Hello,

We supply schools, shared workshops and small studios. Many of them have one bench and want to print plastic, engrave by laser and mill wood on it. They can't pay for or house three machines. Please design one modular desktop gantry machine that does all three jobs, one at a time. We expect to sell 10,000 a year.

It should cover at least 280 mm across and 300 mm front to back, with 280 mm of height for printing and 240 mm for milling. Moves should reach 80 mm/s. For milling, allow 25 N sideways on a 3.175 mm cutter, at least 10,000 rpm, and blanks of 2 kg. Our customers own ER11 collets and buy 1.75 mm filament.

Everything in use, moving parts and leads included, must fit a bench 1,000 mm wide and 850 mm deep, with 750 mm of height. The limit unpacked is 25 kg. The owner puts it together and changes from job to job with hex keys. Rooms are dry, but wood dust must stay out of the guides.

It runs from 230 V through an IEC C14 inlet, with 320 W for the machine. Our heated bed is bought complete: 7 mm thick, 24 V, 6 A, held by eight M4 screws at the corners and side middles of a 300 x 340 mm rectangle. Our work clamps take M4 screws on a 50 mm grid. An enclosure is sold separately. It must be possible to add a stop button later.

The shop price is about 1,500 euros, so parts and assembly should stay under 600. We have the usual suppliers for this trade: sheet metal, woodworking, moulding, forging, machining, powder printing, extrusion, welding, casting of all kinds and electronics, and we assemble in house.

Regards

---

## Three jobs, one set of loads

Milling sets the forces. 25 N on a 3.175 cutter is 25 x 1.59 mm = 0.04 N m, and at 12,000 rpm that is 50 W. Printing sets the speed and most of the power: the bed takes 24 V x 6 A = 144 W. The laser adds almost no force. The price rules out servos, ground ball screws and a different mechanism for each axis.

## Layout

| Question | Taken | Rejected, and why |
|---|---|---|
| Three tools | Heads that are exchanged | Three 90 mm heads side by side put the outer tools 180 apart. A 360 stroke then leaves 180 of shared reach; 280 is needed. |
| Front to back | Bed moves, columns stand | A travelling portal saves depth, but moves columns, X module and head, about 6.5 kg, against 4.4 kg for bed and blank. |
| X and Y drive | Screw, lead 20 | A belt on a 40 mm/rev pulley gives 2π x 0.3/0.04 = 47 N before losses. The screw gives 94 N from the same motor. |
| Base | Ribbed casting, about 3.5 kg | A solid 12 mm aluminium plate weighs 0.478 x 0.506 x 0.012 x 2,700 = 7.8 kg and uses up the mass margin. |
| Mains supply | Box beside the machine | The supply is 30 high; only 26 lies between the bench and the Y modules. |

Two modules on the base carry the bed, two columns lift a fifth module, and that one carries the head.

## One module, five times

All axes need 280 to 300 of travel, so one module with a 360 stroke serves all. That means one housing die and 50,000 modules a year. Only the lead of screw and nuts differs.

- **Length:** carriage 48, stroke 360, motor plate 6 and motor 48 make 462, in a housing of 463. Two 16 mm caps bring the module to 495.
- **Motor:** 35.2 square, in a 35.8 cavity. A 42 mm motor would leave walls under 3 in the 48 section and run into the caps' corner screws.
- **Guides:** four grooved rollers run between two 5 mm hardened rods, which are rolled into the housing. Two eccentric nuts take out the play, set through a hole in the back.
- **Backlash:** a spring between two acetal nuts. 5 N/mm x 6 mm = 30 N, above the 25 N cut.
- **Dust:** a steel strip 21 wide lies under the 17 mm slot and dips through the carriage.

The rollers stand only 34 apart. With the cutter's tip 20 below the collet nut, a side cut gives the X carriage 25 x 92/34 = 68 N across the rods at each end, and 25 x 59/34 = 43 N along the rollers' axles. A cut 240 above the board lies 294 above the Y screws and gives 25 x 294/34 = 216 N, shared by the two Y carriages.

## What each axis needs and has

| Axis | Needs | Has |
|---|---|---|
| X | 25 N cut, plus acceleration | 28 N continuous, 55 N peak |
| Y, two motors | 25 N, plus 4.4 N for each m/s² | 56 N, 110 N peak |
| Z, two motors | 28 N weight + 25 N cut | 120 N, 230 N peak |
| Spindle | 0.04 N m cut, plus bearing drag | 0.04 N m, 0.12 peak |
| Extruder | to be tested | 0.1 N m/5.1 mm = 20 N |

The thrusts are estimates that allow for friction and speed. X and Y reach 100 mm/s at 5 rev/s. Z has a lead of 8 and reaches 40 mm/s at the same motor speed. There are no brakes: detent torque and nut drag must hold the gantry.

## The heads

Each head has the same cast chassis, fan and board, and hangs on four M4 screws with one plug.

**Milling.** The motor drives an ER11 spindle through a loose sleeve that passes only torque. Two 6900 bearings stand 19 apart in one bore. With the tip 63 below the lower one, that bearing carries 25 x (63 + 19)/19 = 108 N.

**Laser.** A 1.6 W module sits in a finned sink, with a screw-in barrel below. Its open beam can blind, so it must have no supply unless a switch, sharing the add-on port with any stop button but on contacts that neither the button nor the port's loop closes, proves that an enclosure that stops its light is fitted and shut. Engraving then needs the enclosure that is sold separately. This cut-off is missed so far: on the head board the laser shares its 24 V contact with the print head's probe, which must work without an enclosure. A feed of the laser's own, through the port and the head's lead, has to be worked out, and the switch together with the enclosure.

**Printing.** The heater may reach 275 °C, so the air duct beside it is glass-filled PPS. That serves continuously to about 220 °C; how hot the duct gets beside the heater's silicone sock has to be measured.

## Base and bed

The base has a 4 mm deck on ribs, 12 high in all. The cast platform has 22 press-in nuts: 14 for the milling board and eight for the heated bed.

## Pieces and processes

| Pieces | Material | Process and what it asks |
|---|---|---|
| Housings, sliders, power sleeve, screen holder, spindle block, sinks | 6063-T6 | Extruded: one section, then sawn and drilled; spindle block and screen holder are milled too |
| Carriages | 6061-T6 | Extruded; roller seats milled in one set-up |
| Base, platform, Z holders, caps, motor plates, cases, panels, chassis, shells | A380 | Die-cast: draft, even walls, milling only on seats and openings |
| Guide rods | Hardened shaft steel | Cut to length |
| Spindle | 42CrMo4 | Turned, hardened, ground at journal and taper |
| Bearing spacers | 11SMnPb30 | Plain rings; the inner one is ground to suit its pair of bearings |
| Laser barrel | 6061-T6 | Turned |
| Eccentric nuts | C10C | Headed, tapped off centre |
| Clamp plates | DC01 | Blanked, tapped |
| Controller lid, camera cover | 5052-H32 | Blanked and pierced |
| Strip guides, lifters, drive sleeve | Acetal | Moulded |
| Cable clip; print door; duct | PA6; PC-ABS; PPS-GF40 | Moulded |
| Filament guide | PTFE | Cut from tube, turned |
| Milling board | MDF | Routed |
| Backlash springs; thermal pads | Stainless 304; silicone | Coiled; die-cut |
| Circuit boards | FR4 | Assembled by reflow; through-hole connectors soldered after it |

Bought, among others: motors with screws and nuts, rollers, bearings, strips, supply, display, fans, laser module, camera, extruder, hot end, connectors and screws.

## Power and leads

The supply gives 24 V x 14.6 A = 350 W. Bed and print heater take 184 W, which leaves 136 W of the machine's 320 W for the rest and the supply's losses. The controller on the right column has eight ports besides USB, keyed so that only those with the same pin-out share a plug. Two converters split the Y and Z ports between their pairs. A loop in the add-on port switches the 24 V of drives and head; a stop button can replace it.

Leads run under the base between its 14 mm feet. The head's lead slides through a clip, and its slack hangs behind the column.

## Assembly and service

We close and run in each module. The platform is screwed to the Y modules, then these are screwed to the base from below. Columns, X module, head and controller follow. Holes in the deck reach the platform's screws later. The joints have no dowels: the owner runs the axes to their ends before tightening. This saves fitted holes but leaves squareness to the owner.

## Check against the brief

The laser's switch and the spool stand aren't in the model below yet. Both hold up its release, as do the buyer's answer on Z's speed and the other changes and sums named here.

| Target | Verdict |
|---|---|
| 280 x 300 | Met: 320 x 350 |
| Height 280 printing, 240 milling | Met: 330 and 275 |
| 80 mm/s | Sized for 100 in X and Y; to be tested. Z, at 40, misses it. Is 40 enough for the buyer? At 5 rev/s, 80 needs a lead of 16, which halves Z's thrust to 60 N, against 53 needed, and weakens its hold with the power off |
| 25 N cut | Missed so far: the spindle has no continuous margin for its bearings' drag on top of the cut's 0.04 N m, and needs a stronger motor. To be tested: X has only 3 N |
| 10,000 rpm, ER11 | Met: 12,000, ER11 |
| 2 kg blank | To be tested with tall blanks |
| 1.75 filament | Met by extruder and hot end; a spool holder is not included |
| Bench 1,000 x 850 x 750 | Met, without a spool, the heated bed's lead or the enclosure: 884 wide with power box and spare heads; 370 + 360 = 730 deep; about 640 high over the lead. The spool stand is missed so far. It must fit within the 1,000 - 884 = 116 left in width, and its height and guide have to be worked out: from a spool 200 high on the bench, a straight filament to the head at the far side would pass about 30 below the top of a 280 high print. The enclosure, which engraving needs, must still be checked against this bench |
| 25 kg | Met: 21 kg specified |
| Hex keys | Met for assembly and heads; cutters need spanners |
| Dust | Missed so far: the 6.5 mm key holes in the columns' backs, and unused M4 holes there, in the X module's back and in the modules' end caps, open into the guides and need plugs. The strips are to be tested |
| 230 V, C14, 320 W | Inlet met: C14, 230 V. The 320 W isn't shown: in printing, motors, electronics and the supply's losses must fit in 136 W, to be summed from the motors' winding data |
| Heated bed | Mounting and port met: eight M4 places, port fused at 8 A. Its moving lead isn't in the model yet; a route within the bench's limits has to be found |
| Clamp grid | Met: all 49 places. Where the platform's ribs cross, 46 out from the middle, four of the board's own screws would lie 4.5 from clamp places and take them; they stand 75 out on the same ribs, midway between places |
| Stop button | Met: its plug replaces the loop in the add-on port |
| 600 euros | Not costed; parts and assembly must be summed before release. One module for all axes, open-loop steppers, lead screws and shared head parts serve it |

Other trade-offs: without encoders, lost steps go unseen. Play at the X rollers grows 92/34 = 2.7 times at the cutter's tip. Holding the gantry with the power off is estimated at 68 N a column and must be tested.

design.py (build123d, millimetres) builds the pieces and their assembly, and ends with product, the parts list, where each made piece names the folder of its shop programs. Its other words: bodies: what moves as one, the first standing still; joins: how the copies of a body hold; joints: a tree, each at 0 in the pose drawn; flexible: thin and springy; stops: copies that meet at the end of a range; couples: gears, screws, belts and cables; followers: pushed along until they touch; springs: their two ends; cables: drawn only; order: each copy with the way it comes from, and how far; show: about six seconds of the product at work; bends: pressed aside as the other moves; yearly: how many are made in a year; spec: the ratings, loads, sizes and flows of such a product; drives: what moves each axis; tools: tool points with their payload. Part 1 of 4:

FILE: design.py
"""Modular three-in-one gantry machine (printing, laser, milling), set up for milling."""
import math
from collections import defaultdict, namedtuple
from functools import cache

from build123d import *


# ---------------------------------------------------------------- sizes
# Linear module: x runs toward the motor, y across, z toward the slider.
MODULE_L, MODULE_W, CAP_L, STROKE = 495, 48, 16, 360
HALF = MODULE_W / 2
HOUSING_END = MODULE_L / 2 - CAP_L
FLUTE_Y, FLUTE_FLOOR, FLUTE_EDGE = 22.8, 9.5, 12.5  # the flute in each side
RECESS_Z, RECESS_FLOOR, RECESS_EDGE = 23, 15.3, 16.3  # the recess in the front
SCORE_Z, SCORE = (-7, 16.5), 0.4  # fine lines along the sides
SLOT_W, LIP_Z = 17, 21.5
CAVITY, CAVITY_FLAT = 17.9, 15.5
CHANNEL_W, CHANNEL_Z = 3, -20.5  # for the switch lead
ROD_D, ROD_Y, ROD_Z, ROD_GRIP = 5, 18.5, 9, 0.02
GROOVE_W, FURROW, FURROW_Z = 5.1, 0.54, 3.7  # a rod's open groove, and the furrows that are rolled in beside it
KEY_HOLE_D, KEY_HOLE_X = 6.5, -191  # in the back, for the key that turns the eccentrics
CORNER_PITCH, MOUNT_PITCH = 40, 24
SIDE_PITCH, SIDE_COUNT, SIDE_Z = 32, 14, -20.5
CAP_FLOOR, CAP_NOTCH, CAP_BOSS_Z, CAP_BOSS_R = 13, 12, 7, 3.8
CAP_ROOM_W, CAP_ROOM_Y, CAP_POST_R = 39.6, (-21, 21.2), 4.3
CAP_CABLE_Z, CLAMP_PITCH, CLAMP_Z = 7.5, 9, 4.5
CABLE_NOTCH = (8, 11)  # its width and height
CLAMP_W, CLAMP_L, CLAMP_T = 18, 8, 2
STRIP_W, STRIP_T, STRIP_END = 21, 0.1, HOUSING_END + 8.5
DIP, DIP_FLAT, DIP_RAMP = 3.1, 7, 16  # where the strip passes through the carriage
CARRIAGE_L, TOWER_L, NECK_L, NECK_W = 48, 19, 16, 16
LEG_Y, LEG_Z, SEAT_Z, NUT_W = 17, -6, 5.5, 11
TOWER_Y, BRIDGE_Z, TUNNEL_Z, NECK_Z = 15, 21.1, (9.5, 18.8), 26.5
FIN_X, FIN_Y, FIN_Z = (-7.5, -0.5), (-9, -6.5), -16.5  # the fin whose end meets the limit switch
ROLLER_D, ROLLER_H, ROLLER_X, ROLLER_Y = 13, 7, 17, 10.65
ECCENTRIC_D, ECCENTRIC_L, THROW = 7, SEAT_Z - LEG_Z, 0.5
ECCENTRIC_HEAD_D, ECCENTRIC_HEAD, ECCENTRIC_KEY, KEY_DEPTH = 9, 3.5, 5, 2.5
NUT_X, NUT_SCREW, NUT_FLANGE = (-2, 12), (5, 9), 3.5
SPRING_L, SPRING_FREE, SPRING_D, SPRING_WIRE, FOLLOWER_L = 8, 14, 10.6, 1.1, 7  # 30 N
GUIDE_W, GUIDE_Z, SHOE_X = 29, 23.4, (9.8, 20)
LIFTER_X, LIFTER_W, LIFTER_Z, HUMP_X, HUMP_W = (11.5, 23.8), 31.2, (14, 18), 15, 12
SLIDER_W, SLIDER_Z, WING_Z, SLIDER_TOP = 80, 25, 28, 33
NECK_PITCH, HEAD_PITCH, BED_PITCH = (10, 8), 58, (38, 70)
MOTOR_W, MOTOR_L, MOTOR_PITCH, PILOT_D, SCREW_D = 35.2, 48, 26, 22, 8  # NEMA 14
PLATE_T, PLATE_FOOT, PLATE_SCREW_Y, PLATE_ROWS = 6, (18, 6.3, 20), 5.5, (3, 16)  # the foot's width, height and length
STOP_X = -HOUSING_END + CARRIAGE_L + STROKE
MOTOR_X = STOP_X + PLATE_T
CARRIAGE_RANGE = (-HOUSING_END + CARRIAGE_L / 2, STOP_X - CARRIAGE_L / 2)
BOARD_T, BOARD_R, SPACER_L, DRIVER_W, CHIP_W, CHIP_T, PAD_W, PAD_T = 1.6, 2.5, 3, 34, 5, 0.9, 5, 3
DRIVER_X = MOTOR_X + MOTOR_L + SPACER_L
SWITCH_X, SWITCH_PITCH, SWITCH_T, LUG_PITCH = -221, 6.5, 5.8, 5.08
LEVER_HINGE, LEVER_L, LEVER_ANGLE = (-5.4, 5.3), 13.5, 15
XY_LEAD, Z_LEAD = 20, 8

# The machine
FOOT_H, FOOT_AT, FOOT_SEAT = 14, (224, 237), 3.4
BASE_W, BASE_D, BASE_T, DECK_T = 478, 506, 12, 4
BASE_NOTCH, BASE_CORNER, BASE_RELIEF = (57, 6), 36, 2.5
BASE_TOP = FOOT_H + BASE_T
BASE_RIB, BASE_RIBS_X, BASE_RIBS_Y = 4, (81, 145), (-190, -120, -50, 55, 95, 205)
Y_SPACING, COLUMN_X, COLUMN_Y = 81, 196, 95
COLUMN_Z = BASE_TOP + MODULE_L / 2
COLUMN_BACK = COLUMN_Y + HALF
GANTRY_Y = COLUMN_Y - SLIDER_TOP - HALF
GANTRY_Z, HEAD_X, BED_Y = 385, -41, -73
Y_ROWS, ACCESS_Y = (-152, 0, 152), 8  # at ACCESS_Y the platform's screws are reached through the base
HOLDER_ROWS, CONTROLLER_ROWS = (152, COLUMN_X + HEAD_PITCH / 2), (-88, 120)
CABLE_Y, DROP_AT, TRUNK_AT, RISER_AT = HOUSING_END + CAP_CABLE_Z, (196, 182), (225, 172), (0, 222)  # cable ways
HOLDER_W, HOLDER_H, HOLDER_D, HOLDER_T, GUSSET_H, HOLDER_SCREW = 44, 104, 42, 5, 78, (13, 30)
PLATFORM_Z = BASE_TOP + HALF + SLIDER_TOP
PLATFORM_RIM, RIB_W, RIB_H, BOSS_D, BOSS_H, NUT_SEAT = (150, 170), 6, 7.5, 11, 9, 3
RIB_X, RIB_Y = (Y_SPACING - BED_PITCH[1] / 2, Y_SPACING + BED_PITCH[1] / 2), (52, 130)
BED_W, BED_D, BED_T, INSERT_PITCH, INSERT_COUNT, INSERT_L, BED_SINK = 332, 370, 12, 50, 7, 8, 6
RULE_X, RULE_Y, RULE_PITCH, TICK_L = (-160, 160), (-170, 180), 10, (2, 4)  # the work area, ticked from its front left corner
CLIP_T, CLIP_EYE, EYE, EYE_BOSS, EYE_FLARE = 3.5, (11, -4), (5.5, 10), 4, 2
SCREEN_W, SCREEN_H, SCREEN_T, SCREEN_WALL, SCREEN_TILT = 74, 132, 10, 1.5, 30
SCREEN_AT, DISPLAY_W, DISPLAY_H, GLASS_T = (215, -224, 33), 63, 111, 1
DOCK_W, DOCK_L, DOCK_T, DOCK_FOOT, DOCK_SCREW = 49, 100, 4, 5, (10, 11)
DOCK_SLOT = (12, 22)  # its width and top: the screen's plug passes
MAGNETS_V, SCREEN_CABLE_V = (32, 85), 12
SCREEN_NOTCH = (10, 1.5)  # in the rim, under the glass: its width and depth
CONTROLLER, LID_T = (228, 46, 28), 1.5
CONTROLLER_BOARD, CONTROLLER_POSTS = (194, 38), [(x, -13) for x in (-86, 0, 86)]
PORT_PITCH = 21
PORTS = {name: (4 - k) * PORT_PITCH for k, name in enumerate(("head", "x", "y", "z", "add-on", "screen", "bed", "power"))}
USB_X = -4 * PORT_PITCH
# Only ports with the same pin-out share a connector. The key fills the right (1) or the left (-1) corner, or is a rib in the middle (0)
Connector = namedtuple("Connector", "socket plug w h columns rows pitch key")
BUS = Connector("Socket", "Plug", 15.6, 7.4, 4, 2, 3, 1)
CONNECTORS = {"head": BUS._replace(plug="Head plug"), "x": BUS, "y": BUS, "z": BUS,
              "add-on": BUS._replace(socket="Add-on socket", plug="Add-on plug", key=0), "screen": BUS._replace(socket="Screen socket", plug="Screen plug", key=-1),
              "bed": Connector("Bed socket", None, 19, 6.6, 4, 1, 4.2, 1), "power": Connector("Power socket", "Power plug", 11.6, 11.2, 2, 2, 4.2, 1)}
CONTROLLER_PORTS = {PORTS[name]: kind for name, kind in CONNECTORS.items()}
CONTROLLER_WINDOWS = {**CONTROLLER_PORTS, USB_X: BUS}
CONVERTER, CONVERTER_BOARD, CONVERTER_Y = (78, 36, 16), (57, 28), 140
CONVERTER_POSTS, CONVERTER_PORTS, CONVERTER_SCREW = [(-20, -8), (20, -8)], dict.fromkeys((-19, 0, 19), BUS), 34.5
CASE_WALL, CASE_BOARD_Z, PORT_L, PORT_LEGS, PLUG_L, PORT_PLAY = 2, 3, 9, 7.5, 10, 0.3
# The small connectors on boards: the socket's sizes, how far its plug reaches (sideways, along -y, or upward), its ways and their pitch
BoardPlug = namedtuple("BoardPlug", "w d h reach side ways pitch")
BOARD_PLUGS = {"Lead connector": BoardPlug(13.2, 4.1, 4.3, 5, True, 8, 1.25), "Extruder connector": BoardPlug(8.2, 4.1, 4.3, 5, True, 4, 1.25),  # JST GH
               "Tool connector": BoardPlug(7.9, 8.5, 10.9, 16.5, False, 2, 3.96),  # JST VH
               "Sensor connector": BoardPlug(12, 2.9, 4.3, 6.3, False, 10, 1), "Fan connector": BoardPlug(4, 2.9, 4.3, 6.3, False, 2, 1)}  # JST SH
POWER_AT, POWER_TURN, POWER_L, POWER_W, POWER_H, POWER_WALL = (377, -237, 3), 2.7, 285, 158, 44, 3
GRILLE_SLOTS, GRILLE_PITCH, GRILLE_SLOT = 38, 3.8, (2, 30)
TRAY_D, TRAY_INSET, TRAY_SCREW = 12, 0.8, (62, 5)
SUPPLY_X, SUPPLY_PITCH, POWER_LEAD_D, POWER_CORE_D = 124, (150, 50), 6, 2.4
INLET_X, REAR_FAN_X, GLAND_X, EARTH_AT, SLEEVE_EARTH = 30, -19, -48, (66, 4), (262, -58)

# Heads: x to the right, z up, the back at y = 0; d is the depth from the back.
HEAD_W, HEAD_H, HEAD_D, SHELL_WALL, BEVEL_D, BEVEL_H, HEAD_DROP = 90, 78, 49, 2.5, 24, 14, 1
SHELL_DRAFT, ROOM_DRAFT = 0.7, 1.4
VENTS, VENT_PITCH, VENT, VENT_AT = 7, 6, (31, 3), (24, 2)
SIDE_SCREWS, SIDE_SCREW_Z, SOCKET_AT = (8.5, 19.5), -33, (-32, 24)
CHASSIS_T, LEDGE_D, LEDGE_Z, FAN_X, FAN_D = 5, 13, (20.5, 25), -29.5, 25.5
INNER_SCREW_D, UNIT_SCREWS = 9.5, [(-6, -20), (24, -20)]
ARM_X, ARM_W, ARM_Z, ARM_D, ARM_PAD = -25.8, 7, (17.8, 26.4), 38, 6  # it carries the board in front of the socket
HEAD_BOARD, HEAD_BOARD_AT, HEAD_BOARD_SCREWS = (30, 39), (-25.5, 25), [(-37, INNER_SCREW_D), (-15, INNER_SCREW_D), (ARM_X, ARM_D - ARM_PAD / 2)]
SPINDLE_AT, BLOCK_W, BLOCK_D, BLOCK_TOP, SPINDLE_SCREWS = (11, 26), 52, 40, -1.5, 30
BEARING_Z, SPINDLE_D, NOSE_Z, COLLET_NUT_Z, COLLET_NUT_L = (-31, -12), 13.5, -66, -71, 13
SCALLOP_D, SCALLOP_Z = 22, -33  # round the spindle, in the block's underside
SPINDLE_MOTOR_D, SPINDLE_MOTOR_L, MOTOR_FACE = 40, 36, BLOCK_TOP + 0.5  # it stands on the bearings, and clamps them
SINK_X, SINK_Z, CLAMP_SCREW_Z = (-12, 39), -24, -20
LASER_AT, BARREL_D, BARREL_END, DIODE_D, CAMERA_AT = (19, 27), 15, -60, 12, (-3, 13)
CAMERA_HOLE, COVER, COVER_AT, COVER_T, COVER_SEAT = 9, (26, 17), (-7, 12.5), 1, 1.1
NOZZLE_AT, NOZZLE_Z, PROBE_AT, PROBE_D, PROBE_Z = (20, 30), -51, (33.5, 12.5), 8, (-48.5, -14)
EXTRUDER_AT, EXTRUDER_PITCH, PRINT_SINK_TOP = (14, 12), 31, -11  # NEMA 17
DUCT_X, DUCT_D, DUCT_Z, DUCT_SCREWS = (-12, 40), (6, 41), -45, [(-6.8, 30), (34.8, 30)]
SLEEVE_D, SLEEVE_AT, SLEEVE_X = 4.4, (11.8, -41.9), (-11.5, 15)  # the hot end's leads, along the back of the duct
DOOR_X, DOOR_Z, DOOR_T, DOOR_MAGNET = (15, 41), (-23, 36), 1.5, (29.5, 27.5)
LASER_HEAD_AT, PRINT_HEAD_AT = (-295, 57), (-383, -96)

LEAD_D, WIRE_D, FINE_D, MAINS_D = 4, 1.2, 0.8, 2.2
PITCH = {2: 0.4, 2.5: 0.45, 3: 0.5, 4: 0.7, 10: 1.5, 12: 1.5}
CLEAR, LEAD_IN, EDGE_BREAK = {2.5: 2.9, 3: 3.4, 4: 4.5}, 0.5, 0.4
SHUT_OFF = 3.5  # the lean of a window in a wall, where core and cavity shut on each other
X, Y, Z = Vector(1, 0, 0), Vector(0, 1, 0), Vector(0, 0, 1)
UP = (Align.CENTER, Align.CENTER, Align.MIN)
DOWN = (Align.CENTER, Align.CENTER, Align.MAX)
SIDES = (-1, 1)

# ---------------------------------------------------------------- features
Holes = namedtuple("Holes", "d depth along at tap blind sink ream", defaults=(False, False, 0, False))
Cut = namedtuple("Cut", "name plane sketch depth cutter")


def tan(degrees):
    return math.tan(math.radians(degrees))


def grid(a, b):
    """The four corners of an a by b pattern."""
    return [(i * a / 2, j * b / 2) for i in SIDES for j in SIDES]


def tapped(m, depth, along, at, blind=False):
    return Holes(m, depth, along, at, tap=True, blind=blind)


def clearance(m, depth, along, at, sunk=False):
    return Holes(CLEAR[m], depth, along, at, sink=round(2.24 * m, 2) * sunk)


def drilled_depth(holes):
    """A blind thread is drilled three pitches deeper."""
    return holes.depth + 3 * PITCH[holes.d] * (holes.tap and holes.blind) if holes.tap else holes.depth


def drill(all_holes):
    """Cuts patterns of holes from the part that is being built."""
    for holes in all_holes:
        r = holes.d / 2
        core = r - PITCH[holes.d] / 2 if holes.tap else r
        deep = drilled_depth(holes)
        lip = holes.sink / 2 + 0.3
        rows = [(0, -0.3), *([(lip, -0.3), (r, lip - 0.3 - r)] if holes.sink else [(r, -0.3)]), (r, holes.depth)]
        rows += [(core, holes.depth), (core, deep)] if deep > holes.depth else []
        rows += [(0, deep + core * tan(31) * holes.blind)]
        tool = Solid.revolve(Face(Wire.make_polygon([(a, 0, b) for a, b in rows])), 360, Axis.Z)
        add([Plane(at, z_dir=holes.along).location * tool for at in holes.at], mode=Mode.SUBTRACT)


def mill(cuts):
    """Sinks milled windows and steps into the part that is being built."""
    for cut in cuts:
        extrude((cut.plane * cut.sketch).faces(), amount=cut.depth, dir=-cut.plane.z_dir, mode=Mode.SUBTRACT)


def lead_in(seat):
    """Chamfers the mouth of a round seat."""
    face = (seat.plane * seat.sketch).face()
    r = face.edges()[0].radius
    with Locations(Plane(face.center(), z_dir=seat.plane.z_dir)):
        Cone(r, r + LEAD_IN, LEAD_IN, align=DOWN, mode=Mode.SUBTRACT)


def window(*boxes, r=0):
    """A sketch of rectangles, each (x0, x1, y0, y1); slots, where r is half their width."""
    with BuildSketch() as sketch:
        for x0, x1, y0, y1 in boxes:
            w, h = abs(x1 - x0), abs(y1 - y0)
            with Locations(((x0 + x1) / 2, (y0 + y1) / 2)):
                if abs(max(w, h) - 2 * r) < 1e-6:
                    Circle(r)
                elif abs(min(w, h) - 2 * r) < 1e-6:
                    SlotOverall(max(w, h), 2 * r, rotation=90 * (h > w))
                elif r:
                    RectangleRounded(w, h, r)
                else:
                    Rectangle(w, h)
    return sketch.sketch


def about(x, y, w, h):
    return x - w / 2, x + w / 2, y - h / 2, y + h / 2


def outline(points, mirrored=False, r=0):
    """A sketch through points; mirrored: they are its right half."""
    points = [*points, *((-a, b) for a, b in reversed(points))] if mirrored else list(points)
    area = sum(a[0] * b[1] - a[1] * b[0] for a, b in zip(points, points[1:] + points[:1]))
    with BuildSketch() as sketch:
        Polygon(*(points if area > 0 else points[::-1]), align=None)
        if r:
            fillet(sketch.vertices(), r)
    return sketch.sketch


def prism(sketch, z0, z1, draft=0, plane=Plane.XY, mode=Mode.ADD):
    """Extrudes a sketch from z0 to z1 on a plane; it narrows toward z1 by the draft."""
    way = 1 if z1 > z0 else -1
    faces = [face if face.normal_at().Z * way > 0 else -face for face in sketch.faces()]
    return extrude([plane.offset(z0) * face for face in faces], amount=abs(z1 - z0), taper=draft, mode=mode)


def pins(points, r, z0, z1, draft=0, plane=Plane.XY, mode=Mode.ADD):
    """Round bosses or cores of radius r at z0, narrowing toward z1."""
    with Locations(*[plane.location * Location((a, b, z0), (180 * (z1 < z0), 0, 0)) for a, b in points]):
        if draft:
            Cone(r, r - abs(z1 - z0) * tan(draft), abs(z1 - z0), align=UP, mode=mode)
        else:
            Cylinder(r, abs(z1 - z0), align=UP, mode=mode)


def block(x0, x1, y0, y1, z0, z1, mode=Mode.ADD):
    with Locations(((x0 + x1) / 2, (y0 + y1) / 2, (z0 + z1) / 2)):
        Box(abs(x1 - x0), abs(y1 - y0), abs(z1 - z0), mode=mode)


def turned(rows, mode=Mode.ADD):
    """Revolves rows of (radius, z) about z."""
    revolve(Plane.XZ * outline(rows), Axis.Z, mode=mode)


def rim_at(part, z):
    """The outer edges of the flat faces at height z."""
    return [e for f in part.faces().filter_by(Plane.XY) if abs(f.center().Z - z) < 1e-4 for e in f.outer_wire().edges()]


def floor_at(part, z):
    """All edges of the largest flat face at height z: where walls and bosses stand on a floor."""
    return max((f for f in part.faces().filter_by(Plane.XY) if abs(f.center().Z - z) < 1e-4), key=lambda f: f.area).edges()


def roots(part, plane):
    """Where bosses and ribs stand free on a floor."""
    floor = max((f for f in part.faces().filter_by(plane) if abs(plane.to_local_coords(f.center()).Z) < 1e-4), key=lambda f: f.area)
    return [edge for wire in floor.inner_wires() for edge in wire.edges()]


def creases(part, below):
    """The edges under a height where two faces meet at an angle."""
    normals = defaultdict(list)
    for face in part.faces():
        for edge in face.edges():
            normals[edge].append(face.normal_at(edge.center()))
    return [edge for edge, pair in normals.items() if edge.center().Z < below - 0.01 and pair[0].get_angle(pair[-1]) > 5]


def cells(field, ribs, width, r):
    """What is left of a field between ribs, each a line from point to point."""
    with BuildSketch() as sketch:
        add(field)
        for a, b in ribs:
            with Locations(((a[0] + b[0]) / 2, (a[1] + b[1]) / 2)):
                Rectangle(math.dist(a, b) + width, width, math.degrees(math.atan2(b[1] - a[1], b[0] - a[0])), mode=Mode.SUBTRACT)
        fillet(sketch.vertices(), r)
    return sketch.sketch


# ---------------------------------------------------------------- linear module
SKIN = [(HALF, -HALF), (HALF, -FLUTE_EDGE), (FLUTE_Y, -FLUTE_FLOOR), (FLUTE_Y, FLUTE_FLOOR), (HALF, FLUTE_EDGE), (HALF, HALF), (RECESS_EDGE, HALF), (RECESS_FLOOR, RECESS_Z)]
SIDE_ROW = [(k - (SIDE_COUNT - 1) / 2) * SIDE_PITCH for k in range(SIDE_COUNT)]
BACK_ROWS = sorted({s * x for x in (*Y_ROWS, *HOLDER_ROWS, *CONTROLLER_ROWS, COLUMN_X - HEAD_PITCH / 2) for s in SIDES})
PLATE_SCREWS = [(MOTOR_X - row, s * PLATE_SCREW_Y, -HALF) for row in PLATE_ROWS for s in SIDES]
SWITCH_SCREWS = [(SWITCH_X, s * SWITCH_PITCH / 2) for s in SIDES]
HOUSING_HOLES = [
    *[tapped(4, 10, -s * X, [(s * HOUSING_END, y, z) for y, z in grid(CORNER_PITCH, CORNER_PITCH)], blind=True) for s in SIDES],
    *[tapped(3, 8, -s * Y, [(x, s * HALF, SIDE_Z) for x in SIDE_ROW], blind=True) for s in SIDES],
    tapped(4, HALF - CAVITY, Z, [(x, s * MOUNT_PITCH / 2, -HALF) for x in BACK_ROWS for s in SIDES]),
    tapped(2, HALF - CAVITY, Z, [(x, y, -HALF) for x, y in SWITCH_SCREWS]),
    clearance(3, HALF - CAVITY, Z, PLATE_SCREWS, sunk=True),
    Holes(KEY_HOLE_D, HALF - CAVITY, Z, [(KEY_HOLE_X, ROLLER_Y, -HALF)]),
]


def housing_section(rolled=True):
    """The rods' grooves are extruded open; with the rods laid in, a furrow rolled along each side closes them."""
    room = [(CHANNEL_W / 2, CHANNEL_Z), (CHANNEL_W / 2, -CAVITY), (CAVITY_FLAT, -CAVITY), (CAVITY, -CAVITY_FLAT), (CAVITY, CAVITY_FLAT), (CAVITY_FLAT, CAVITY),
            (CAVITY_FLAT, LIP_Z - 1.5), (CAVITY_FLAT - 1.5, LIP_Z), (SLOT_W / 2, LIP_Z), (SLOT_W / 2, HALF)]
    skin, cavity = outline(SKIN, mirrored=True), outline(room, mirrored=True)
    with BuildSketch() as section:
        add(skin)
        fillet([v for v in section.vertices() if abs(v.X) == HALF == abs(v.Y)], 0.8)
        add(cavity, mode=Mode.SUBTRACT)
        with Locations(*[(s * ROD_Y, ROD_Z) for s in SIDES]):
            Circle((ROD_D - ROD_GRIP if rolled else GROOVE_W) / 2, mode=Mode.SUBTRACT)
        if rolled:
            with Locations(*[(y, ROD_Z + z) for y, z in grid(2 * CAVITY, 2 * FURROW_Z)]):
                RegularPolygon(FURROW, 4, mode=Mode.SUBTRACT)
        else:
            with Locations((0, ROD_Z)):
                Rectangle(2 * ROD_Y, GROOVE_W, mode=Mode.SUBTRACT)
        with Locations(*[(s * y, z) for s in SIDES for y, z in zip((FLUTE_Y, HALF), SCORE_Z)]):
            RegularPolygon(SCORE, 4, mode=Mode.SUBTRACT)
    return section.sketch


@cache
def make_housing(rolled=True):
    with BuildPart() as housing:
        prism(housing_section(rolled), -HOUSING_END, HOUSING_END, plane=Plane.YZ)
        drill(HOUSING_HOLES)
    return housing.part


@cache
def make_rod():
    with BuildPart() as rod:
        pins([(0, 0)], ROD_D / 2, -HOUSING_END, STOP_X, plane=Plane.YZ)
    return rod.part


# A cap: z runs outward from the housing's end, y toward the slider.
CAP_DRAFT, BEARING_DEPTH, SEAT_D = 1, 5.5, 10.99
CLAMP_FACE = RECESS_Z - CLAMP_Z * tan(CAP_DRAFT)
HEAT_BOSS_Z = DRIVER_X + BOARD_T + CHIP_T + PAD_T - HOUSING_END - 0.3 * PAD_T  # squeezes the pad
CAP_HOLES = [
    clearance(4, CAP_NOTCH, -Z, [(x, y, CAP_NOTCH) for x, y in grid(CORNER_PITCH, CORNER_PITCH)]),
    tapped(4, CAP_L - CAP_BOSS_Z, -Z, [(x, y, CAP_L) for x, y in grid(MOUNT_PITCH, MOUNT_PITCH)]),
    Holes(CLEAR[3], 2.2, -Y, [(s * CLAMP_PITCH / 2, CLAMP_FACE, CLAMP_Z) for s in SIDES]),  # wide, so that the strip can be pulled taut by its screws
]
CAP_INSIDE = Plane((0, 0, 0), X, -Z)
CAP_CUTS = [Cut("strip seat", CAP_INSIDE, window((-13, 13, -LIP_Z, -LIP_Z + 4.4), r=2.1), 9, 4)]
BEARING_SEAT = [Cut("bearing seat", CAP_INSIDE, window(about(0, 0, SEAT_D, SEAT_D), r=SEAT_D / 2), BEARING_DEPTH, 6)]


def cable_notch(grip=0):
    """Seen from the back. It is open to the rim, so that a finished lead drops in."""
    w, h = CABLE_NOTCH[0] / 2 + grip, CABLE_NOTCH[1]
    with BuildSketch() as notch:
        add(outline([(w, 0), (w - h * tan(SHUT_OFF), h)], mirrored=True))
        fillet(notch.vertices().group_by(Axis.Y)[-1], 1.5)
    return notch.sketch


@cache
def cap_window():
    with BuildPart() as notch:
        prism(cable_notch(), CAVITY, HALF + 2, plane=Plane.XZ)
        prism(window(about(0, 0, MODULE_W + 3, MODULE_W + 3)), 0, CAP_L, SHUT_OFF, mode=Mode.INTERSECT)
    return notch.part


@cache
def cap_outside():
    notch = CORNER_PITCH / 2 - 4.2
    notches = window(*[(i * notch, i * MODULE_W, j * notch, j * MODULE_W) for i in SIDES for j in SIDES], r=4)
    with BuildPart() as cap:
        prism(outline(SKIN, mirrored=True, r=0.8), 0, CAP_L, CAP_DRAFT)
        prism(notches, CAP_NOTCH, CAP_L, -2, mode=Mode.SUBTRACT)
    return cap.part


@cache
def cap_casting(idle):
    with BuildSketch() as room:
        with Locations((0, sum(CAP_ROOM_Y) / 2)):
            Rectangle(CAP_ROOM_W, CAP_ROOM_Y[1] - CAP_ROOM_Y[0])
        with GridLocations(CORNER_PITCH, CORNER_PITCH, 2, 2):
            Circle(CAP_POST_R, mode=Mode.SUBTRACT)
        fillet(room.vertices(), 2)
    with BuildPart() as cap:
        add(cap_outside())
        prism(room.sketch, 0, CAP_FLOOR, 2.7, mode=Mode.SUBTRACT)
        pins(grid(MOUNT_PITCH, MOUNT_PITCH), CAP_BOSS_R, CAP_FLOOR, CAP_BOSS_Z, 4)
        pins(grid(CORNER_PITCH, CORNER_PITCH), 2.1, 0, CAP_NOTCH, 2.7, mode=Mode.SUBTRACT)
        if idle:
            pins([(0, 0)], 8.3, CAP_FLOOR, 0, 2.7)
            pins([(0, 0)], 5.2, 0, CAP_FLOOR, 3, mode=Mode.SUBTRACT)
        else:
            prism(window(about(0, 0, PAD_W + 3.6, PAD_W + 3.6), r=2), CAP_FLOOR, HEAT_BOSS_Z - 0.8, 3.5)
            prism(window(about(0, 0, PAD_W + 0.2, PAD_W + 0.2), r=1.1), HEAT_BOSS_Z - 0.8, HEAT_BOSS_Z, mode=Mode.SUBTRACT)  # the thermal pad's seat
            add(cap_window(), mode=Mode.SUBTRACT)
        fillet(cap.edges().filter_by_position(Axis.Z, CAP_FLOOR - 0.01, CAP_FLOOR + 0.01), 0.8)
    return cap.part


@cache
def make_idle_cap():
    with BuildPart() as cap:
        add(cap_casting(True))
        mill(CAP_CUTS + BEARING_SEAT)
        lead_in(BEARING_SEAT[0])
        drill(CAP_HOLES)
    return cap.part


@cache
def make_motor_cap():
    with BuildPart() as cap:
        add(cap_casting(False))
        mill(CAP_CUTS)
        drill(CAP_HOLES)
    return cap.part


CLAMP_HOLES = [tapped(2.5, CLAMP_T, -Z, [(s * CLAMP_PITCH / 2, 0, CLAMP_T) for s in SIDES])]


@cache
def make_clamp_plate():
    with BuildPart() as plate:
        prism(window(about(0, 0, CLAMP_W, CLAMP_L), r=1), 0, CLAMP_T)
        drill(CLAMP_HOLES)
    return plate.part


DIP_R = (DIP_RAMP**2 + DIP**2) / (4 * DIP)
DIP_ANGLE = math.degrees(math.asin(DIP_RAMP / 2 / DIP_R))
STRIP_HOLES = grid(2 * (HOUSING_END + CLAMP_Z), CLAMP_PITCH)


def strip_edge(at, offset):
    """The strip's side view, offset above its middle: under the lips, and in an S down to the carriage's tunnel."""
    high = LIP_Z - STRIP_T / 2
    low, sin, cos = high - DIP, math.sin(math.radians(DIP_ANGLE)), math.cos(math.radians(DIP_ANGLE))
    with BuildLine() as edge:
        Line((at - DIP_FLAT, low + offset), (at + DIP_FLAT, low + offset))
        for s in SIDES:
            turn = (at + s * (DIP_FLAT + DIP_RAMP / 2 - offset * sin), low + DIP / 2 + offset * cos)
            top = (at + s * (DIP_FLAT + DIP_RAMP), high + offset)
            TangentArc((at + s * DIP_FLAT, low + offset), turn, tangent=(s, 0))
            TangentArc(top, turn, tangent=(-s, 0))
            Line(top, (s * STRIP_END, high + offset))
    return edge.edges()


@cache
def make_strip(at):
    edges = [*strip_edge(at, STRIP_T / 2), *strip_edge(at, -STRIP_T / 2)]
    with BuildSketch() as side:
        with BuildLine():
            add(edges)
            for s in SIDES:
                Line((s * STRIP_END, LIP_Z), (s * STRIP_END, LIP_Z - STRIP_T))
        make_face()
    with BuildPart() as strip:
        prism(side.sketch, -STRIP_W / 2, STRIP_W / 2, plane=Plane.XZ)
        pins(STRIP_HOLES, CLEAR[2.5] / 2, 0, HALF, mode=Mode.SUBTRACT)
    return strip.part


FIXED_ROLLERS = [(s * ROLLER_X, -ROLLER_Y) for s in SIDES]
ECCENTRICS = [(s * (ROLLER_X - THROW), ROLLER_Y) for s in SIDES]
NUT_SCREWS = [(NUT_SCREW[0], s * NUT_SCREW[1]) for s in SIDES]
CARRIAGE_TOP = Plane.XY.offset(NECK_Z)
CARRIAGE_CUTS = [
    Cut("shoulders for the guide", CARRIAGE_TOP, window(*[(s * NECK_L / 2, s * (NECK_L / 2 + 15), -16, 16) for s in SIDES]), NECK_Z - GUIDE_Z, 14),
    Cut("roller seats", CARRIAGE_TOP, window(*[(s * TOWER_L / 2, s * (CARRIAGE_L / 2 + 9), -25, 25) for s in SIDES]), NECK_Z - SEAT_Z, 14),
]
CARRIAGE_TOP_HOLES = [
    tapped(3, NECK_Z - TUNNEL_Z[1], -Z, [(x, y, NECK_Z) for x, y in grid(*NECK_PITCH)]),
    tapped(4, SEAT_Z - LEG_Z, -Z, [(x, y, SEAT_Z) for x, y in FIXED_ROLLERS]),
    Holes(ECCENTRIC_D, SEAT_Z - LEG_Z, -Z, [(x, y, SEAT_Z) for x, y in ECCENTRICS], ream=True),
]
FIN_CUTS = [Cut("cut the fin back", Plane((0, 0, FIN_Z), X, -Z), window(*[about(x + s * 16, -sum(FIN_Y) / 2, 32, 18) for s, x in zip(SIDES, FIN_X)]), LEG_Z - FIN_Z, 14)]
NUT_HOLES = [tapped(3, 8, Z, [(x, y, LEG_Z) for x, y in NUT_SCREWS], blind=True)]
LOCK_HOLES = [tapped(3, CARRIAGE_L / 2 - abs(x) - 2.5, -s * X, [(s * CARRIAGE_L / 2, y, 0)]) for s, (x, y) in zip(SIDES, ECCENTRICS)]


def carriage_section():
    way = NUT_W / 2 + 0.1
    body = outline([(way, way), (way, LEG_Z), (LEG_Y, LEG_Z), (LEG_Y, SEAT_Z), (TOWER_Y, SEAT_Z), (TOWER_Y, BRIDGE_Z - 1.5), (TOWER_Y - 1.5, BRIDGE_Z), (NECK_W / 2, BRIDGE_Z), (NECK_W / 2, NECK_Z)], mirrored=True)
    fin, tunnel = window((*FIN_Y, FIN_Z, LEG_Z + 1), r=0.5), window((-STRIP_W / 2 - 0.5, STRIP_W / 2 + 0.5, *TUNNEL_Z), r=0.6)
    with BuildSketch() as section:
        add([body, fin])
        add(tunnel, mode=Mode.SUBTRACT)
    return section.sketch


@cache
def make_carriage():
    with BuildPart() as carriage:
        prism(carriage_section(), -CARRIAGE_L / 2, CARRIAGE_L / 2, plane=Plane.YZ)
        mill(CARRIAGE_CUTS + FIN_CUTS)
        drill(CARRIAGE_TOP_HOLES + NUT_HOLES + LOCK_HOLES)
    return carriage.part


ECCENTRIC_FIT = 0.05
ECCENTRIC_HOLES = [tapped(4, ECCENTRIC_L + ECCENTRIC_HEAD - KEY_DEPTH, -Z, [(THROW, 0, ECCENTRIC_L)])]
ECCENTRIC_R = (ECCENTRIC_D - ECCENTRIC_FIT) / 2
ECCENTRIC_OUTLINE = [(0, -ECCENTRIC_HEAD), (ECCENTRIC_HEAD_D / 2 - 0.4, -ECCENTRIC_HEAD), (ECCENTRIC_HEAD_D / 2, 0.4 - ECCENTRIC_HEAD), (ECCENTRIC_HEAD_D / 2, 0),
                     (ECCENTRIC_R, 0), (ECCENTRIC_R, ECCENTRIC_L - 0.3), (ECCENTRIC_R - 0.3, ECCENTRIC_L), (0, ECCENTRIC_L)]


@cache
def make_eccentric_nut():
    with BuildPart() as nut:
        turned(ECCENTRIC_OUTLINE)
        with BuildSketch(Plane.XY.offset(-ECCENTRIC_HEAD)):
            RegularPolygon(ECCENTRIC_KEY / 2, 6, major_radius=False)
        extrude(amount=KEY_DEPTH, mode=Mode.SUBTRACT)
        drill(ECCENTRIC_HOLES)
    return nut.part


@cache
def make_backlash_spring():
    return ring(SPRING_D - 2 * SPRING_WIRE, SPRING_D, SPRING_L)


@cache
def guide_outside():
    low = LIP_Z - DIP + 0.05
    with BuildPart() as shoes:
        prism(window(*[(s * SHOE_X[0], s * SHOE_X[1], -SLOT_W / 2 + 0.5, SLOT_W / 2 - 0.5) for s in SIDES], r=1), GUIDE_Z, low, 1)
        with BuildSketch(Plane.XZ):
            with Locations((0, low + DIP_R - 0.3)):
                SlotCenterToCenter(2 * DIP_FLAT, 2 * (DIP_R - 0.3))
        extrude(amount=HALF, both=True, mode=Mode.INTERSECT)
    with BuildPart() as guide:
        prism(window(about(0, 0, CARRIAGE_L - 0.4, GUIDE_W), r=2), SLIDER_Z, GUIDE_Z, 1)
        add(shoes.part)
        block(*about(0, 0, NECK_L + 0.2, NECK_W + 0.2), GUIDE_Z, SLIDER_Z, mode=Mode.SUBTRACT)
    return guide.part


@cache
def make_strip_guide():
    with BuildPart() as guide:
        add(guide_outside())
        for x0, x1, floor in ((1.6, 4.6, LIP_Z - DIP + 2.8), (5.8, 8.4, LIP_Z - DIP + 4.6)):
            prism(window(*[(s * (SHOE_X[0] + x0), s * (SHOE_X[0] + x1), -SLOT_W / 2 + 2.1, SLOT_W / 2 - 2.1) for s in SIDES], r=0.8), SLIDER_Z, floor, 1, mode=Mode.SUBTRACT)
    return guide.part


ROLLER_HEAD_D, ROLLER_HEAD_TOP, LIFTER_GRIP = 7, SEAT_Z + ROLLER_H + 4, 0.08


@cache
def lifter_outside():
    with BuildPart() as hump:
        prism(window((HUMP_X, LIFTER_X[1], -HUMP_W / 2, HUMP_W / 2), r=1), LIFTER_Z[0], LIP_Z, 1.5)
        pins([(DIP_FLAT + DIP_RAMP, LIP_Z - STRIP_T - DIP_R + 0.1)], DIP_R - 0.1, -HALF, HALF, plane=Plane.XZ, mode=Mode.INTERSECT)
    with BuildPart() as lifter:
        prism(window((*LIFTER_X, -LIFTER_W / 2, LIFTER_W / 2), r=4), *LIFTER_Z, 1.5)
        fillet([e for e in rim_at(lifter, LIFTER_Z[1]) if e.center().X < LIFTER_X[1] - 0.5 or abs(e.center().Y) > HUMP_W], 1.2)
        add(hump.part)
    return lifter.part


@cache
def make_strip_lifter():  # on two roller screws' heads; its hump lays the strip back against the lips behind the guide's shoe
    grip = ROLLER_HEAD_D - LIFTER_GRIP
    sockets = window(about(ROLLER_X, -ROLLER_Y, grip, grip), about(ROLLER_X, ROLLER_Y - 0.25, grip, grip + 1), r=grip / 2)  # the slot follows the eccentric
    with BuildPart() as lifter:
        add(lifter_outside())
        prism(sockets, LIFTER_Z[0], ROLLER_HEAD_TOP, mode=Mode.SUBTRACT)
        for x, top in ((LIFTER_X[0], ROLLER_HEAD_TOP), (HUMP_X, LIP_Z - 2.6)):
            prism(window((x + 1.5, LIFTER_X[1] - 1.5, 1.5 - HUMP_W / 2, HUMP_W / 2 - 1.5), r=0.8), LIFTER_Z[0], top, 1, mode=Mode.SUBTRACT)
    return lifter.part


HEAD_SCREWS, BED_SCREWS = grid(MOUNT_PITCH, HEAD_PITCH), grid(*BED_PITCH)
SLIDER_HOLES = [
    clearance(3, SLIDER_TOP - NECK_Z, -Z, [(x, y, SLIDER_TOP) for x, y in grid(*NECK_PITCH)], sunk=True),
    clearance(4, SLIDER_TOP - WING_Z, -Z, [(x, y, SLIDER_TOP) for x, y in HEAD_SCREWS + BED_SCREWS]),
]


def slider_section():
    key = NECK_W / 2 + 0.1
    return outline([(key, NECK_Z), (key, SLIDER_Z), (HALF - 2, SLIDER_Z), (HALF + 1, WING_Z), (SLIDER_W / 2 - 0.6, WING_Z), (SLIDER_W / 2, WING_Z + 0.6), (SLIDER_W / 2, SLIDER_TOP - 0.6), (SLIDER_W / 2 - 0.6, SLIDER_TOP)], mirrored=True)


@cache
def make_slider():
    with BuildPart() as slider:
        prism(slider_section(), -CARRIAGE_L / 2, CARRIAGE_L / 2, plane=Plane.YZ)
        drill(SLIDER_HOLES)
    return slider.part


# The motor plate: z runs from the motor's face toward the carriage, y toward the slider.
PLATE_STOCK, PLATE_DRAFT = 0.8, 1.2
PLATE_CUTS = [Cut("pilot bore", Plane.XY.offset(PLATE_T + 1), window(about(0, 0, PILOT_D + 0.1, PILOT_D + 0.1), r=PILOT_D / 2 + 0.05), PLATE_T + 1, 10),
              Cut("sole", Plane((0, -CAVITY - PLATE_STOCK, 0), X, -Y), window((-HALF, HALF, -5, PLATE_FOOT[2] + 5)), PLATE_STOCK, 16)]  # square to the motor's face
PLATE_HOLES = [clearance(3, PLATE_T, -Z, [(x, y, PLATE_T) for x, y in grid(MOTOR_PITCH, MOTOR_PITCH)], sunk=True)]
SOLE_HOLES = [tapped(3, deep, Y, [(s * PLATE_SCREW_Y, -CAVITY, row) for s in SIDES]) for row, deep in zip(PLATE_ROWS, (10, PLATE_FOOT[1]))]


@cache
def plate_casting():
    a, b, sole = CAVITY - 0.15, CAVITY_FLAT - 0.3, -CAVITY - PLATE_STOCK
    width, height, length = PLATE_FOOT
    with BuildPart() as plate:
        prism(outline([(b - PLATE_STOCK, sole), (a, -b), (a, b), (b, a)], mirrored=True, r=1), 0, PLATE_T, PLATE_DRAFT)
        prism(window((-width / 2, width / 2, sole + 0.1, height - CAVITY), r=1), 0, length, PLATE_DRAFT)
        pins([(0, 0)], PILOT_D / 2 - 0.7, 0, PLATE_T, -4, mode=Mode.SUBTRACT)
    return plate.part


@cache
def make_motor_plate():  # an angle on four screws; it is the carriage's stop too
    with BuildPart() as plate:
        add(plate_casting())
        mill(PLATE_CUTS)
        drill(PLATE_HOLES + SOLE_HOLES)
    return plate.part


DRIVER_SCREWS = [(s * MOTOR_PITCH / 2, s * MOTOR_PITCH / 2) for s in SIDES]
MOTOR_PADS = [(2 * k - 3, 13) for k in range(4)]
LEAD_PLUG_Y = -10  # where the lead's socket stands on the board


def bare_board(size, holes, d):
    with BuildPart() as board:
        prism(window(about(0, 0, *size), r=BOARD_R), 0, BOARD_T)
        pins(holes, d / 2, 0, BOARD_T, mode=Mode.SUBTRACT)
    return board.part


@cache
def make_driver_board():
    return bare_board((DRIVER_W, DRIVER_W), DRIVER_SCREWS, 3.2)


@cache
def make_thermal_pad():
    with BuildPart() as pad:
        prism(window(about(0, 0, PAD_W, PAD_W), r=1), 0, PAD_T)
    return pad.part


# ---------------------------------------------------------------- base, holders, bed
Y_SCREWS = [(s * Y_SPACING + j * MOUNT_PITCH / 2, y) for s in SIDES for y in Y_ROWS for j in SIDES]
COLUMN_SCREWS = [(s * COLUMN_X + a, COLUMN_Y + b) for s in SIDES for a, b in grid(MOUNT_PITCH, MOUNT_PITCH)]
HOLDER_SCREWS = [(s * COLUMN_X + j * HOLDER_SCREW[0], COLUMN_BACK + HOLDER_SCREW[1]) for s in SIDES for j in SIDES]
DOCK_SCREWS = [(SCREEN_AT[0] + s * DOCK_SCREW[0], SCREEN_AT[1] + DOCK_SCREW[1]) for s in SIDES]
CONVERTER_SCREWS = {s: [(j * CONVERTER_SCREW, CONVERTER_Y + s * 5) for j in SIDES] for s in SIDES}  # 1: on the deck, -1: under it
FEET = grid(2 * FOOT_AT[0], 2 * FOOT_AT[1])
ACCESS_D, ACCESS_HOLES = 8, [(s * Y_SPACING + b, ACCESS_Y + a) for s in SIDES for a, b in BED_SCREWS]
BASE_HOLES = [
    clearance(4, DECK_T, -Z, [(x, y, BASE_T) for x, y in Y_SCREWS + COLUMN_SCREWS + HOLDER_SCREWS + DOCK_SCREWS]),
    Holes(ACCESS_D, DECK_T, -Z, [(x, y, BASE_T) for x, y in ACCESS_HOLES], sink=ACCESS_D + 2 * EDGE_BREAK),
    tapped(3, DECK_T, -Z, [(x, y, BASE_T) for s in SIDES for x, y in CONVERTER_SCREWS[s]]),
]
FOOT_HOLES = [tapped(4, 7.7, Z, [(x, y, 0) for x, y in FEET], blind=True)]
ACCESS_MOUTHS = [Holes(ACCESS_D, 1, Z, [(x, y, BASE_T - DECK_T) for x, y in ACCESS_HOLES], sink=ACCESS_D + 2 * EDGE_BREAK)]  # countersunk from below too
BASE_DRAFT, WAY_DRAFT, WAY_R = 2, 4, 5
# The cable ways through the deck: their places, width and length
BASE_WAYS = [([(s * (Y_SPACING - 19), CABLE_Y) for s in SIDES], 52, 12), ([(s * DROP_AT[0], DROP_AT[1]) for s in SIDES], 12, 30), ([RISER_AT], 12, 24), ([TRUNK_AT], 14, 34)]


def base_outline(inset):
    w, d, (notch, deep) = BASE_W / 2 - inset, BASE_D / 2 - inset, BASE_NOTCH
    return [(notch - deep, deep - d), (notch, -d), (w, -d), (w, d)]


@cache
def base_outside(stock=0):
    with BuildPart() as base:
        prism(outline(base_outline(0), mirrored=True, r=6), 0, BASE_T + stock, BASE_DRAFT)
        chamfer(rim_at(base, BASE_T + stock), EDGE_BREAK + stock)
    return base.part


@cache
def base_casting(stock=0):
    w, d = BASE_W / 2, BASE_D / 2
    ribs = [((-w, y), (w, y)) for y in BASE_RIBS_Y]
    for s in SIDES:
        ribs += [((s * BASE_RIBS_X[0], -d), (s * BASE_RIBS_X[0], BASE_RIBS_Y[-1])), ((s * BASE_RIBS_X[1], -d), (s * BASE_RIBS_X[1], d))]
        ribs += [((s * COLUMN_X, BASE_RIBS_Y[0]), (s * COLUMN_X, COLUMN_Y))]
    ribs += [((0, -d), (0, COLUMN_Y))]
    pockets = cells(outline(base_outline(BASE_RIB), mirrored=True), ribs, BASE_RIB, 4)
    ways = window(*[about(*at, *size) for spots, *size in BASE_WAYS for at in spots], r=WAY_R)
    relief = window((BASE_CORNER - w, w - BASE_CORNER, -d - 5, 14 - d), *[(s * (w - 8), s * (w + 5), BASE_CORNER - d, d - BASE_CORNER) for s in SIDES])
    with BuildPart() as base:
        add(base_outside(stock))
        prism(pockets, 0, BASE_T - DECK_T, 3.5, mode=Mode.SUBTRACT)
        pins(FEET, 5.5, BASE_T - DECK_T, 0, 3.5)
        fillet(base.edges().filter_by_position(Axis.Z, BASE_T - DECK_T - 0.01, BASE_T - DECK_T + 0.01), 1.2)
        prism(relief, 0, BASE_RELIEF, 30, mode=Mode.SUBTRACT)
        prism(ways, BASE_T - DECK_T, BASE_T + stock, WAY_DRAFT, mode=Mode.SUBTRACT)
    return base.part


@cache
def make_base():
    with BuildPart() as base:
        add(base_casting())
        chamfer(roots(base, Plane.XY.offset(BASE_T)), EDGE_BREAK)  # the cable ways' mouths
        drill(BASE_HOLES + FOOT_HOLES + ACCESS_MOUTHS)
    return base.part


# A Z holder: z runs backward from the column, y up from the base.
HOLDER_UPRIGHT = [(s * MOUNT_PITCH / 2, COLUMN_Z - x - BASE_TOP) for x in HOLDER_ROWS for s in SIDES]
HOLDER_FOOT, HOLDER_STOCK = 6, 1.3
HOLDER_HOLES = [clearance(4, HOLDER_T, -Z, [(x, y, HOLDER_T) for x, y in HOLDER_UPRIGHT])]
HOLDER_FOOT_HOLES = [tapped(4, HOLDER_FOOT + 0.6, Y, [(s * HOLDER_SCREW[0], 0, HOLDER_SCREW[1]) for s in SIDES])]
HOLDER_CUTS = [Cut("foot", Plane((0, -HOLDER_STOCK - 1, 0), X, -Y), window((-HOLDER_W / 2 - 10, HOLDER_W / 2 + 10, -10, HOLDER_D + 10)), HOLDER_STOCK + 1, 16)]


@cache
def holder_casting():
    w, lean = HOLDER_W / 2, HOLDER_D * tan(1.5)
    slope = outline([(HOLDER_T, GUSSET_H), (HOLDER_D, HOLDER_FOOT + 2), (HOLDER_D, HOLDER_H + 1), (HOLDER_T, HOLDER_H + 1)])
    with BuildPart() as holder:
        prism(outline([(w, -HOLDER_STOCK), (w, HOLDER_H - 4), (w - 4, HOLDER_H)], mirrored=True), 0, HOLDER_D, 1.5)
        prism(slope, -HOLDER_W, HOLDER_W, plane=Plane.ZY, mode=Mode.SUBTRACT)
        prism(window((4 + lean - w - 0.6, w - 4 - lean + 0.6, HOLDER_FOOT - 0.2, 2 * HOLDER_H), r=3), HOLDER_D, HOLDER_T, 1.5, mode=Mode.SUBTRACT)
        fillet([e for e in floor_at(holder, HOLDER_T) if e.center().Y < GUSSET_H - 5 and abs(e.center().X) < w - 2], 1)
        prism(window((-7.5, 7.5, -10, 15), r=4), HOLDER_D, 0, 1.5, mode=Mode.SUBTRACT)  # the cable's way
    return holder.part


@cache
def make_z_holder():
    with BuildPart() as holder:
        add(holder_casting())
        mill(HOLDER_CUTS)
        drill(HOLDER_HOLES + HOLDER_FOOT_HOLES)
    return holder.part


BOARD_SCREWS = [*grid(2 * RIB_X[1], 2 * RIB_Y[1]), *grid(2 * RIB_X[1], 2 * RIB_Y[0]), *grid(3 * INSERT_PITCH, 2 * RIB_Y[0]), (0, -RIB_Y[1]), (0, RIB_Y[1])]  # the inner four stand midway between clamp places

BOSSES = BOARD_SCREWS + [(i * PLATFORM_RIM[0], j * PLATFORM_RIM[1]) for i in (-1, 0, 1) for j in (-1, 0, 1) if i or j]  # the outer eight take the heated bed
SLIDER_PADS = [(s * Y_SPACING + b, a) for s in SIDES for a, b in BED_SCREWS]
SPIGOT_D, SPIGOT_L, NUT_ROOM, GATE_LAND, PLATFORM_STOCK = 5.5, 3, 7, (75, 76), 0.8
SLIDER_SEATS = [Cut("slider seats", Plane((0, 0, -PLATFORM_STOCK), X, -Z), window(*[about(s * Y_SPACING, 0, SLIDER_W + 16, CARRIAGE_L + 2) for s in SIDES], r=8), PLATFORM_STOCK, 16)]
PLATFORM_HOLES = [Holes(SPIGOT_D, BOSS_H - NUT_SEAT, -Z, [(x, y, BOSS_H) for x, y in BOSSES], ream=True), tapped(4, RIB_H, -Z, [(x, y, RIB_H) for x, y in SLIDER_PADS])]


@cache
def platform_outside(stock=0):
    w, d = PLATFORM_RIM
    ribs = []
    for s in SIDES:
        ribs += [((-w, s * RIB_Y[0]), (w, s * RIB_Y[0])), ((-RIB_X[1], s * RIB_Y[1]), (RIB_X[1], s * RIB_Y[1])), ((0, s * RIB_Y[1]), (0, s * d)), ((s * RIB_X[1], 0), (s * w, 0))]
        ribs += [((s * x, -RIB_Y[1]), (s * x, RIB_Y[1])) for x in RIB_X]
        ribs += [((s * RIB_X[1], j * RIB_Y[1]), (s * w, j * d)) for j in SIDES]
    windows = cells(window(about(0, 0, 2 * w - RIB_W + 1, 2 * d - RIB_W + 1)), ribs, RIB_W - 1, 2.5)
    with BuildPart() as platform:
        prism(window(about(0, 0, 2 * w + RIB_W, 2 * d + RIB_W), r=4), -PLATFORM_STOCK, RIB_H, 3)
        prism(windows, RIB_H, -PLATFORM_STOCK, 3.5, mode=Mode.SUBTRACT)
        pins(BOSSES, BOSS_D / 2, -PLATFORM_STOCK, BOSS_H + stock, 3)
        pins(SLIDER_PADS, 4.5, -PLATFORM_STOCK, RIB_H, 3)
        prism(window(about(GATE_LAND[0], d + BOSS_D / 2 - 2.5, GATE_LAND[1], 5.2), r=2), -PLATFORM_STOCK, RIB_H - 3, 2)
    return platform.part


@cache
def platform_casting(stock=0):
    with BuildPart() as platform:
        add(platform_outside(stock))
        pins(BOSSES, NUT_ROOM + 1.3, -PLATFORM_STOCK, NUT_SEAT, 30, mode=Mode.SUBTRACT)
    return platform.part


@cache
def make_platform():
    with BuildPart() as platform:
        add(platform_casting())
        mill(SLIDER_SEATS)
        drill(PLATFORM_HOLES)
    return platform.part


INSERT_ROW = [(k - (INSERT_COUNT - 1) / 2) * INSERT_PITCH for k in range(INSERT_COUNT)]
INSERTS = [(x, y) for x in INSERT_ROW for y in INSERT_ROW if all(math.dist((x, y), screw) > 10 for screw in BOARD_SCREWS)]
BED_OUTLINE = window(about(0, 0, BED_W, BED_D), r=3)
BED_HOLES = [Holes(6, BED_T, -Z, [(x, y, BED_T) for x, y in INSERTS]), clearance(4, BED_T, -Z, [(x, y, BED_T) for x, y in BOARD_SCREWS])]
BED_COUNTERBORES = [(9, BED_T - INSERT_L, INSERTS), (8, BED_SINK, BOARD_SCREWS)]


def ticks(start, end):
    """Places and lengths; every fifth is long."""
    return [(at, TICK_L[k % 5 == 0]) for k, at in enumerate(range(start, end + 1, RULE_PITCH))]


RULES = [((x, RULE_Y[0] - length), (x, RULE_Y[0])) for x, length in ticks(*RULE_X)] + [((RULE_X[0] - length, y), (RULE_X[0], y)) for y, length in ticks(*RULE_Y)]
RULE_W, RULE_DEPTH = 1, 0.2


@cache
def make_milling_board():
    lines = window(*[(a[0] - RULE_W / 2, b[0] + RULE_W / 2, a[1] - RULE_W / 2, b[1] + RULE_W / 2) for a, b in RULES], r=RULE_W / 2)
    with BuildPart() as board:
        prism(BED_OUTLINE, 0, BED_T)
        prism(lines, BED_T, BED_T - RULE_DEPTH, mode=Mode.SUBTRACT)
        for d, depth, points in BED_COUNTERBORES:
            pins(points, d / 2, BED_T, BED_T - depth, mode=Mode.SUBTRACT)
        drill(BED_HOLES)
    return board.part


@cache
def make_cable_clip():
    """The upper screw lies at the origin, x runs backward, y up."""
    (x, y), (w, h), rim = CLIP_EYE, EYE, EYE_FLARE + 0.7
    plate = outline([(-9, 5), (-9, -SIDE_PITCH - 6), (5, -SIDE_PITCH - 6), (5, y - 9), (x + 6.5, y - 9), (x + 6.5, 5)], r=2.5)
    with BuildPart() as clip:
        prism(plate, CLIP_T, 0, 1)
        prism(window(about(x, y, w + 2 * rim, h + 2 * rim), r=w / 2 + rim), 0, -EYE_BOSS, 1)
        prism(window(about(x, y, w, h), r=w / 2), -EYE_BOSS, CLIP_T, 1, mode=Mode.SUBTRACT)
        fillet(roots(clip, Plane.XY.offset(-EYE_BOSS)), EYE_FLARE)  # the lead runs in over this flare
        prism(window((-1.8, 1.8, -SIDE_PITCH - 1.8, 1.8), r=1.8), 0, CLIP_T, 1, mode=Mode.SUBTRACT)
        prism(window((x - 1.9, x + 1.9, y, 10)), -EYE_BOSS, CLIP_T, 1, mode=Mode.SUBTRACT)  # the lead squeezes in through this mouth
    return clip.part


# ---------------------------------------------------------------- screen: y runs up its back, z toward the viewer
def on_dock(v, w):
    """A point of the screen's side view, in the holder's section."""
    sin, cos = math.sin(math.radians(SCREEN_TILT)), math.cos(math.radians(SCREEN_TILT))
    return v * sin - w * cos, SCREEN_AT[2] - BASE_TOP + v * cos + w * sin


DOCK_NORMAL = Vector(0, -math.cos(math.radians(SCREEN_TILT)), math.sin(math.radians(SCREEN_TILT)))
MAGNET_D, MAGNET_T, KEEPER_OUT = 12, 2, 1  # the screen's keeper stands out into the magnet's hole, and stops it sliding sideways
DOCK_HOLES = [tapped(4, DOCK_FOOT, Z, [(s * DOCK_SCREW[0], DOCK_SCREW[1], 0) for s in SIDES]),
              Holes(MAGNET_D + 0.1, DOCK_T, -DOCK_NORMAL, [(0, *on_dock(v, 0)) for v in MAGNETS_V], sink=MAGNET_D + 0.1 + 2 * LEAD_IN)]

DOCK_CUTS = [Cut("cable slot", Plane.XZ.offset(8), window((-DOCK_SLOT[0] / 2, DOCK_SLOT[0] / 2, DOCK_FOOT, DOCK_SLOT[1]), r=4.1), 22, 8)]


def dock_section():
    toe, heel = -5, DOCK_SCREW[1] + 6
    return outline([(toe, 0), (heel, 0), (heel, DOCK_FOOT), (on_dock(0, -DOCK_T)[0], DOCK_FOOT), on_dock(DOCK_L, -DOCK_T), on_dock(DOCK_L, 0), on_dock(0, 0),
                    on_dock(0, 7.5), on_dock(-2.5, 7.5), on_dock(-2.5, 5), (toe - 1.5, 5), (toe - 1.5, 2)], r=0.4)


@cache
def make_screen_holder():
    with BuildPart() as holder:
        prism(dock_section(), -DOCK_W / 2, DOCK_W / 2, plane=Plane.YZ)
        mill(DOCK_CUTS)
        drill(DOCK_HOLES)
    return holder.part


SCREEN_HOLES = [Holes(6, SCREEN_WALL, Z, [(0, SCREEN_CABLE_V, 0)]), Holes(MAGNET_D + 0.1, SCREEN_WALL, Z, [(0, v, 0) for v in MAGNETS_V])]
GLASS = about(0, SCREEN_H / 2, SCREEN_W - 2.2, SCREEN_H - 2.2)


@cache
def screen_outside():
    with BuildPart() as case:
        prism(window((-SCREEN_W / 2, SCREEN_W / 2, 0, SCREEN_H), r=6), SCREEN_T, 0, 1.5)
        fillet(rim_at(case, 0), 1.5)
    return case.part


@cache
def screen_casting():
    with BuildPart() as case:
        add(screen_outside())
        prism(window(GLASS, r=4.9), SCREEN_T, SCREEN_T - GLASS_T, mode=Mode.SUBTRACT)
        prism(window(about(0, SCREEN_H / 2, SCREEN_W - 4.6, SCREEN_H - 4.6), r=3.7), SCREEN_T - GLASS_T, SCREEN_WALL, 3.5, mode=Mode.SUBTRACT)
        fillet(rim_at(case, SCREEN_WALL), 0.8)
        prism(window(about(0, 0, SCREEN_NOTCH[0], 8)), SCREEN_T, SCREEN_T - SCREEN_NOTCH[1], 4, mode=Mode.SUBTRACT)
    return case.part


@cache
def make_screen_case():
    with BuildPart() as case:
        add(screen_casting())
        drill(SCREEN_HOLES)
    return case.part


# ---------------------------------------------------------------- controller and converters: open at z = 0, ports toward +y
CONTROLLER_SCREWS = grid(CONTROLLER_ROWS[1] - CONTROLLER_ROWS[0], MOUNT_PITCH)
CONVERTER_TUBES = [(s * CONVERTER_SCREW, 5) for s in SIDES]
POST_Z = CASE_BOARD_Z + BOARD_T
CONTROLLER_HOLES = [clearance(4, CONTROLLER[2], Z, [(x, y, 0) for x, y in CONTROLLER_SCREWS]), tapped(3, 6, Z, [(x, y, POST_Z) for x, y in CONTROLLER_POSTS], blind=True)]
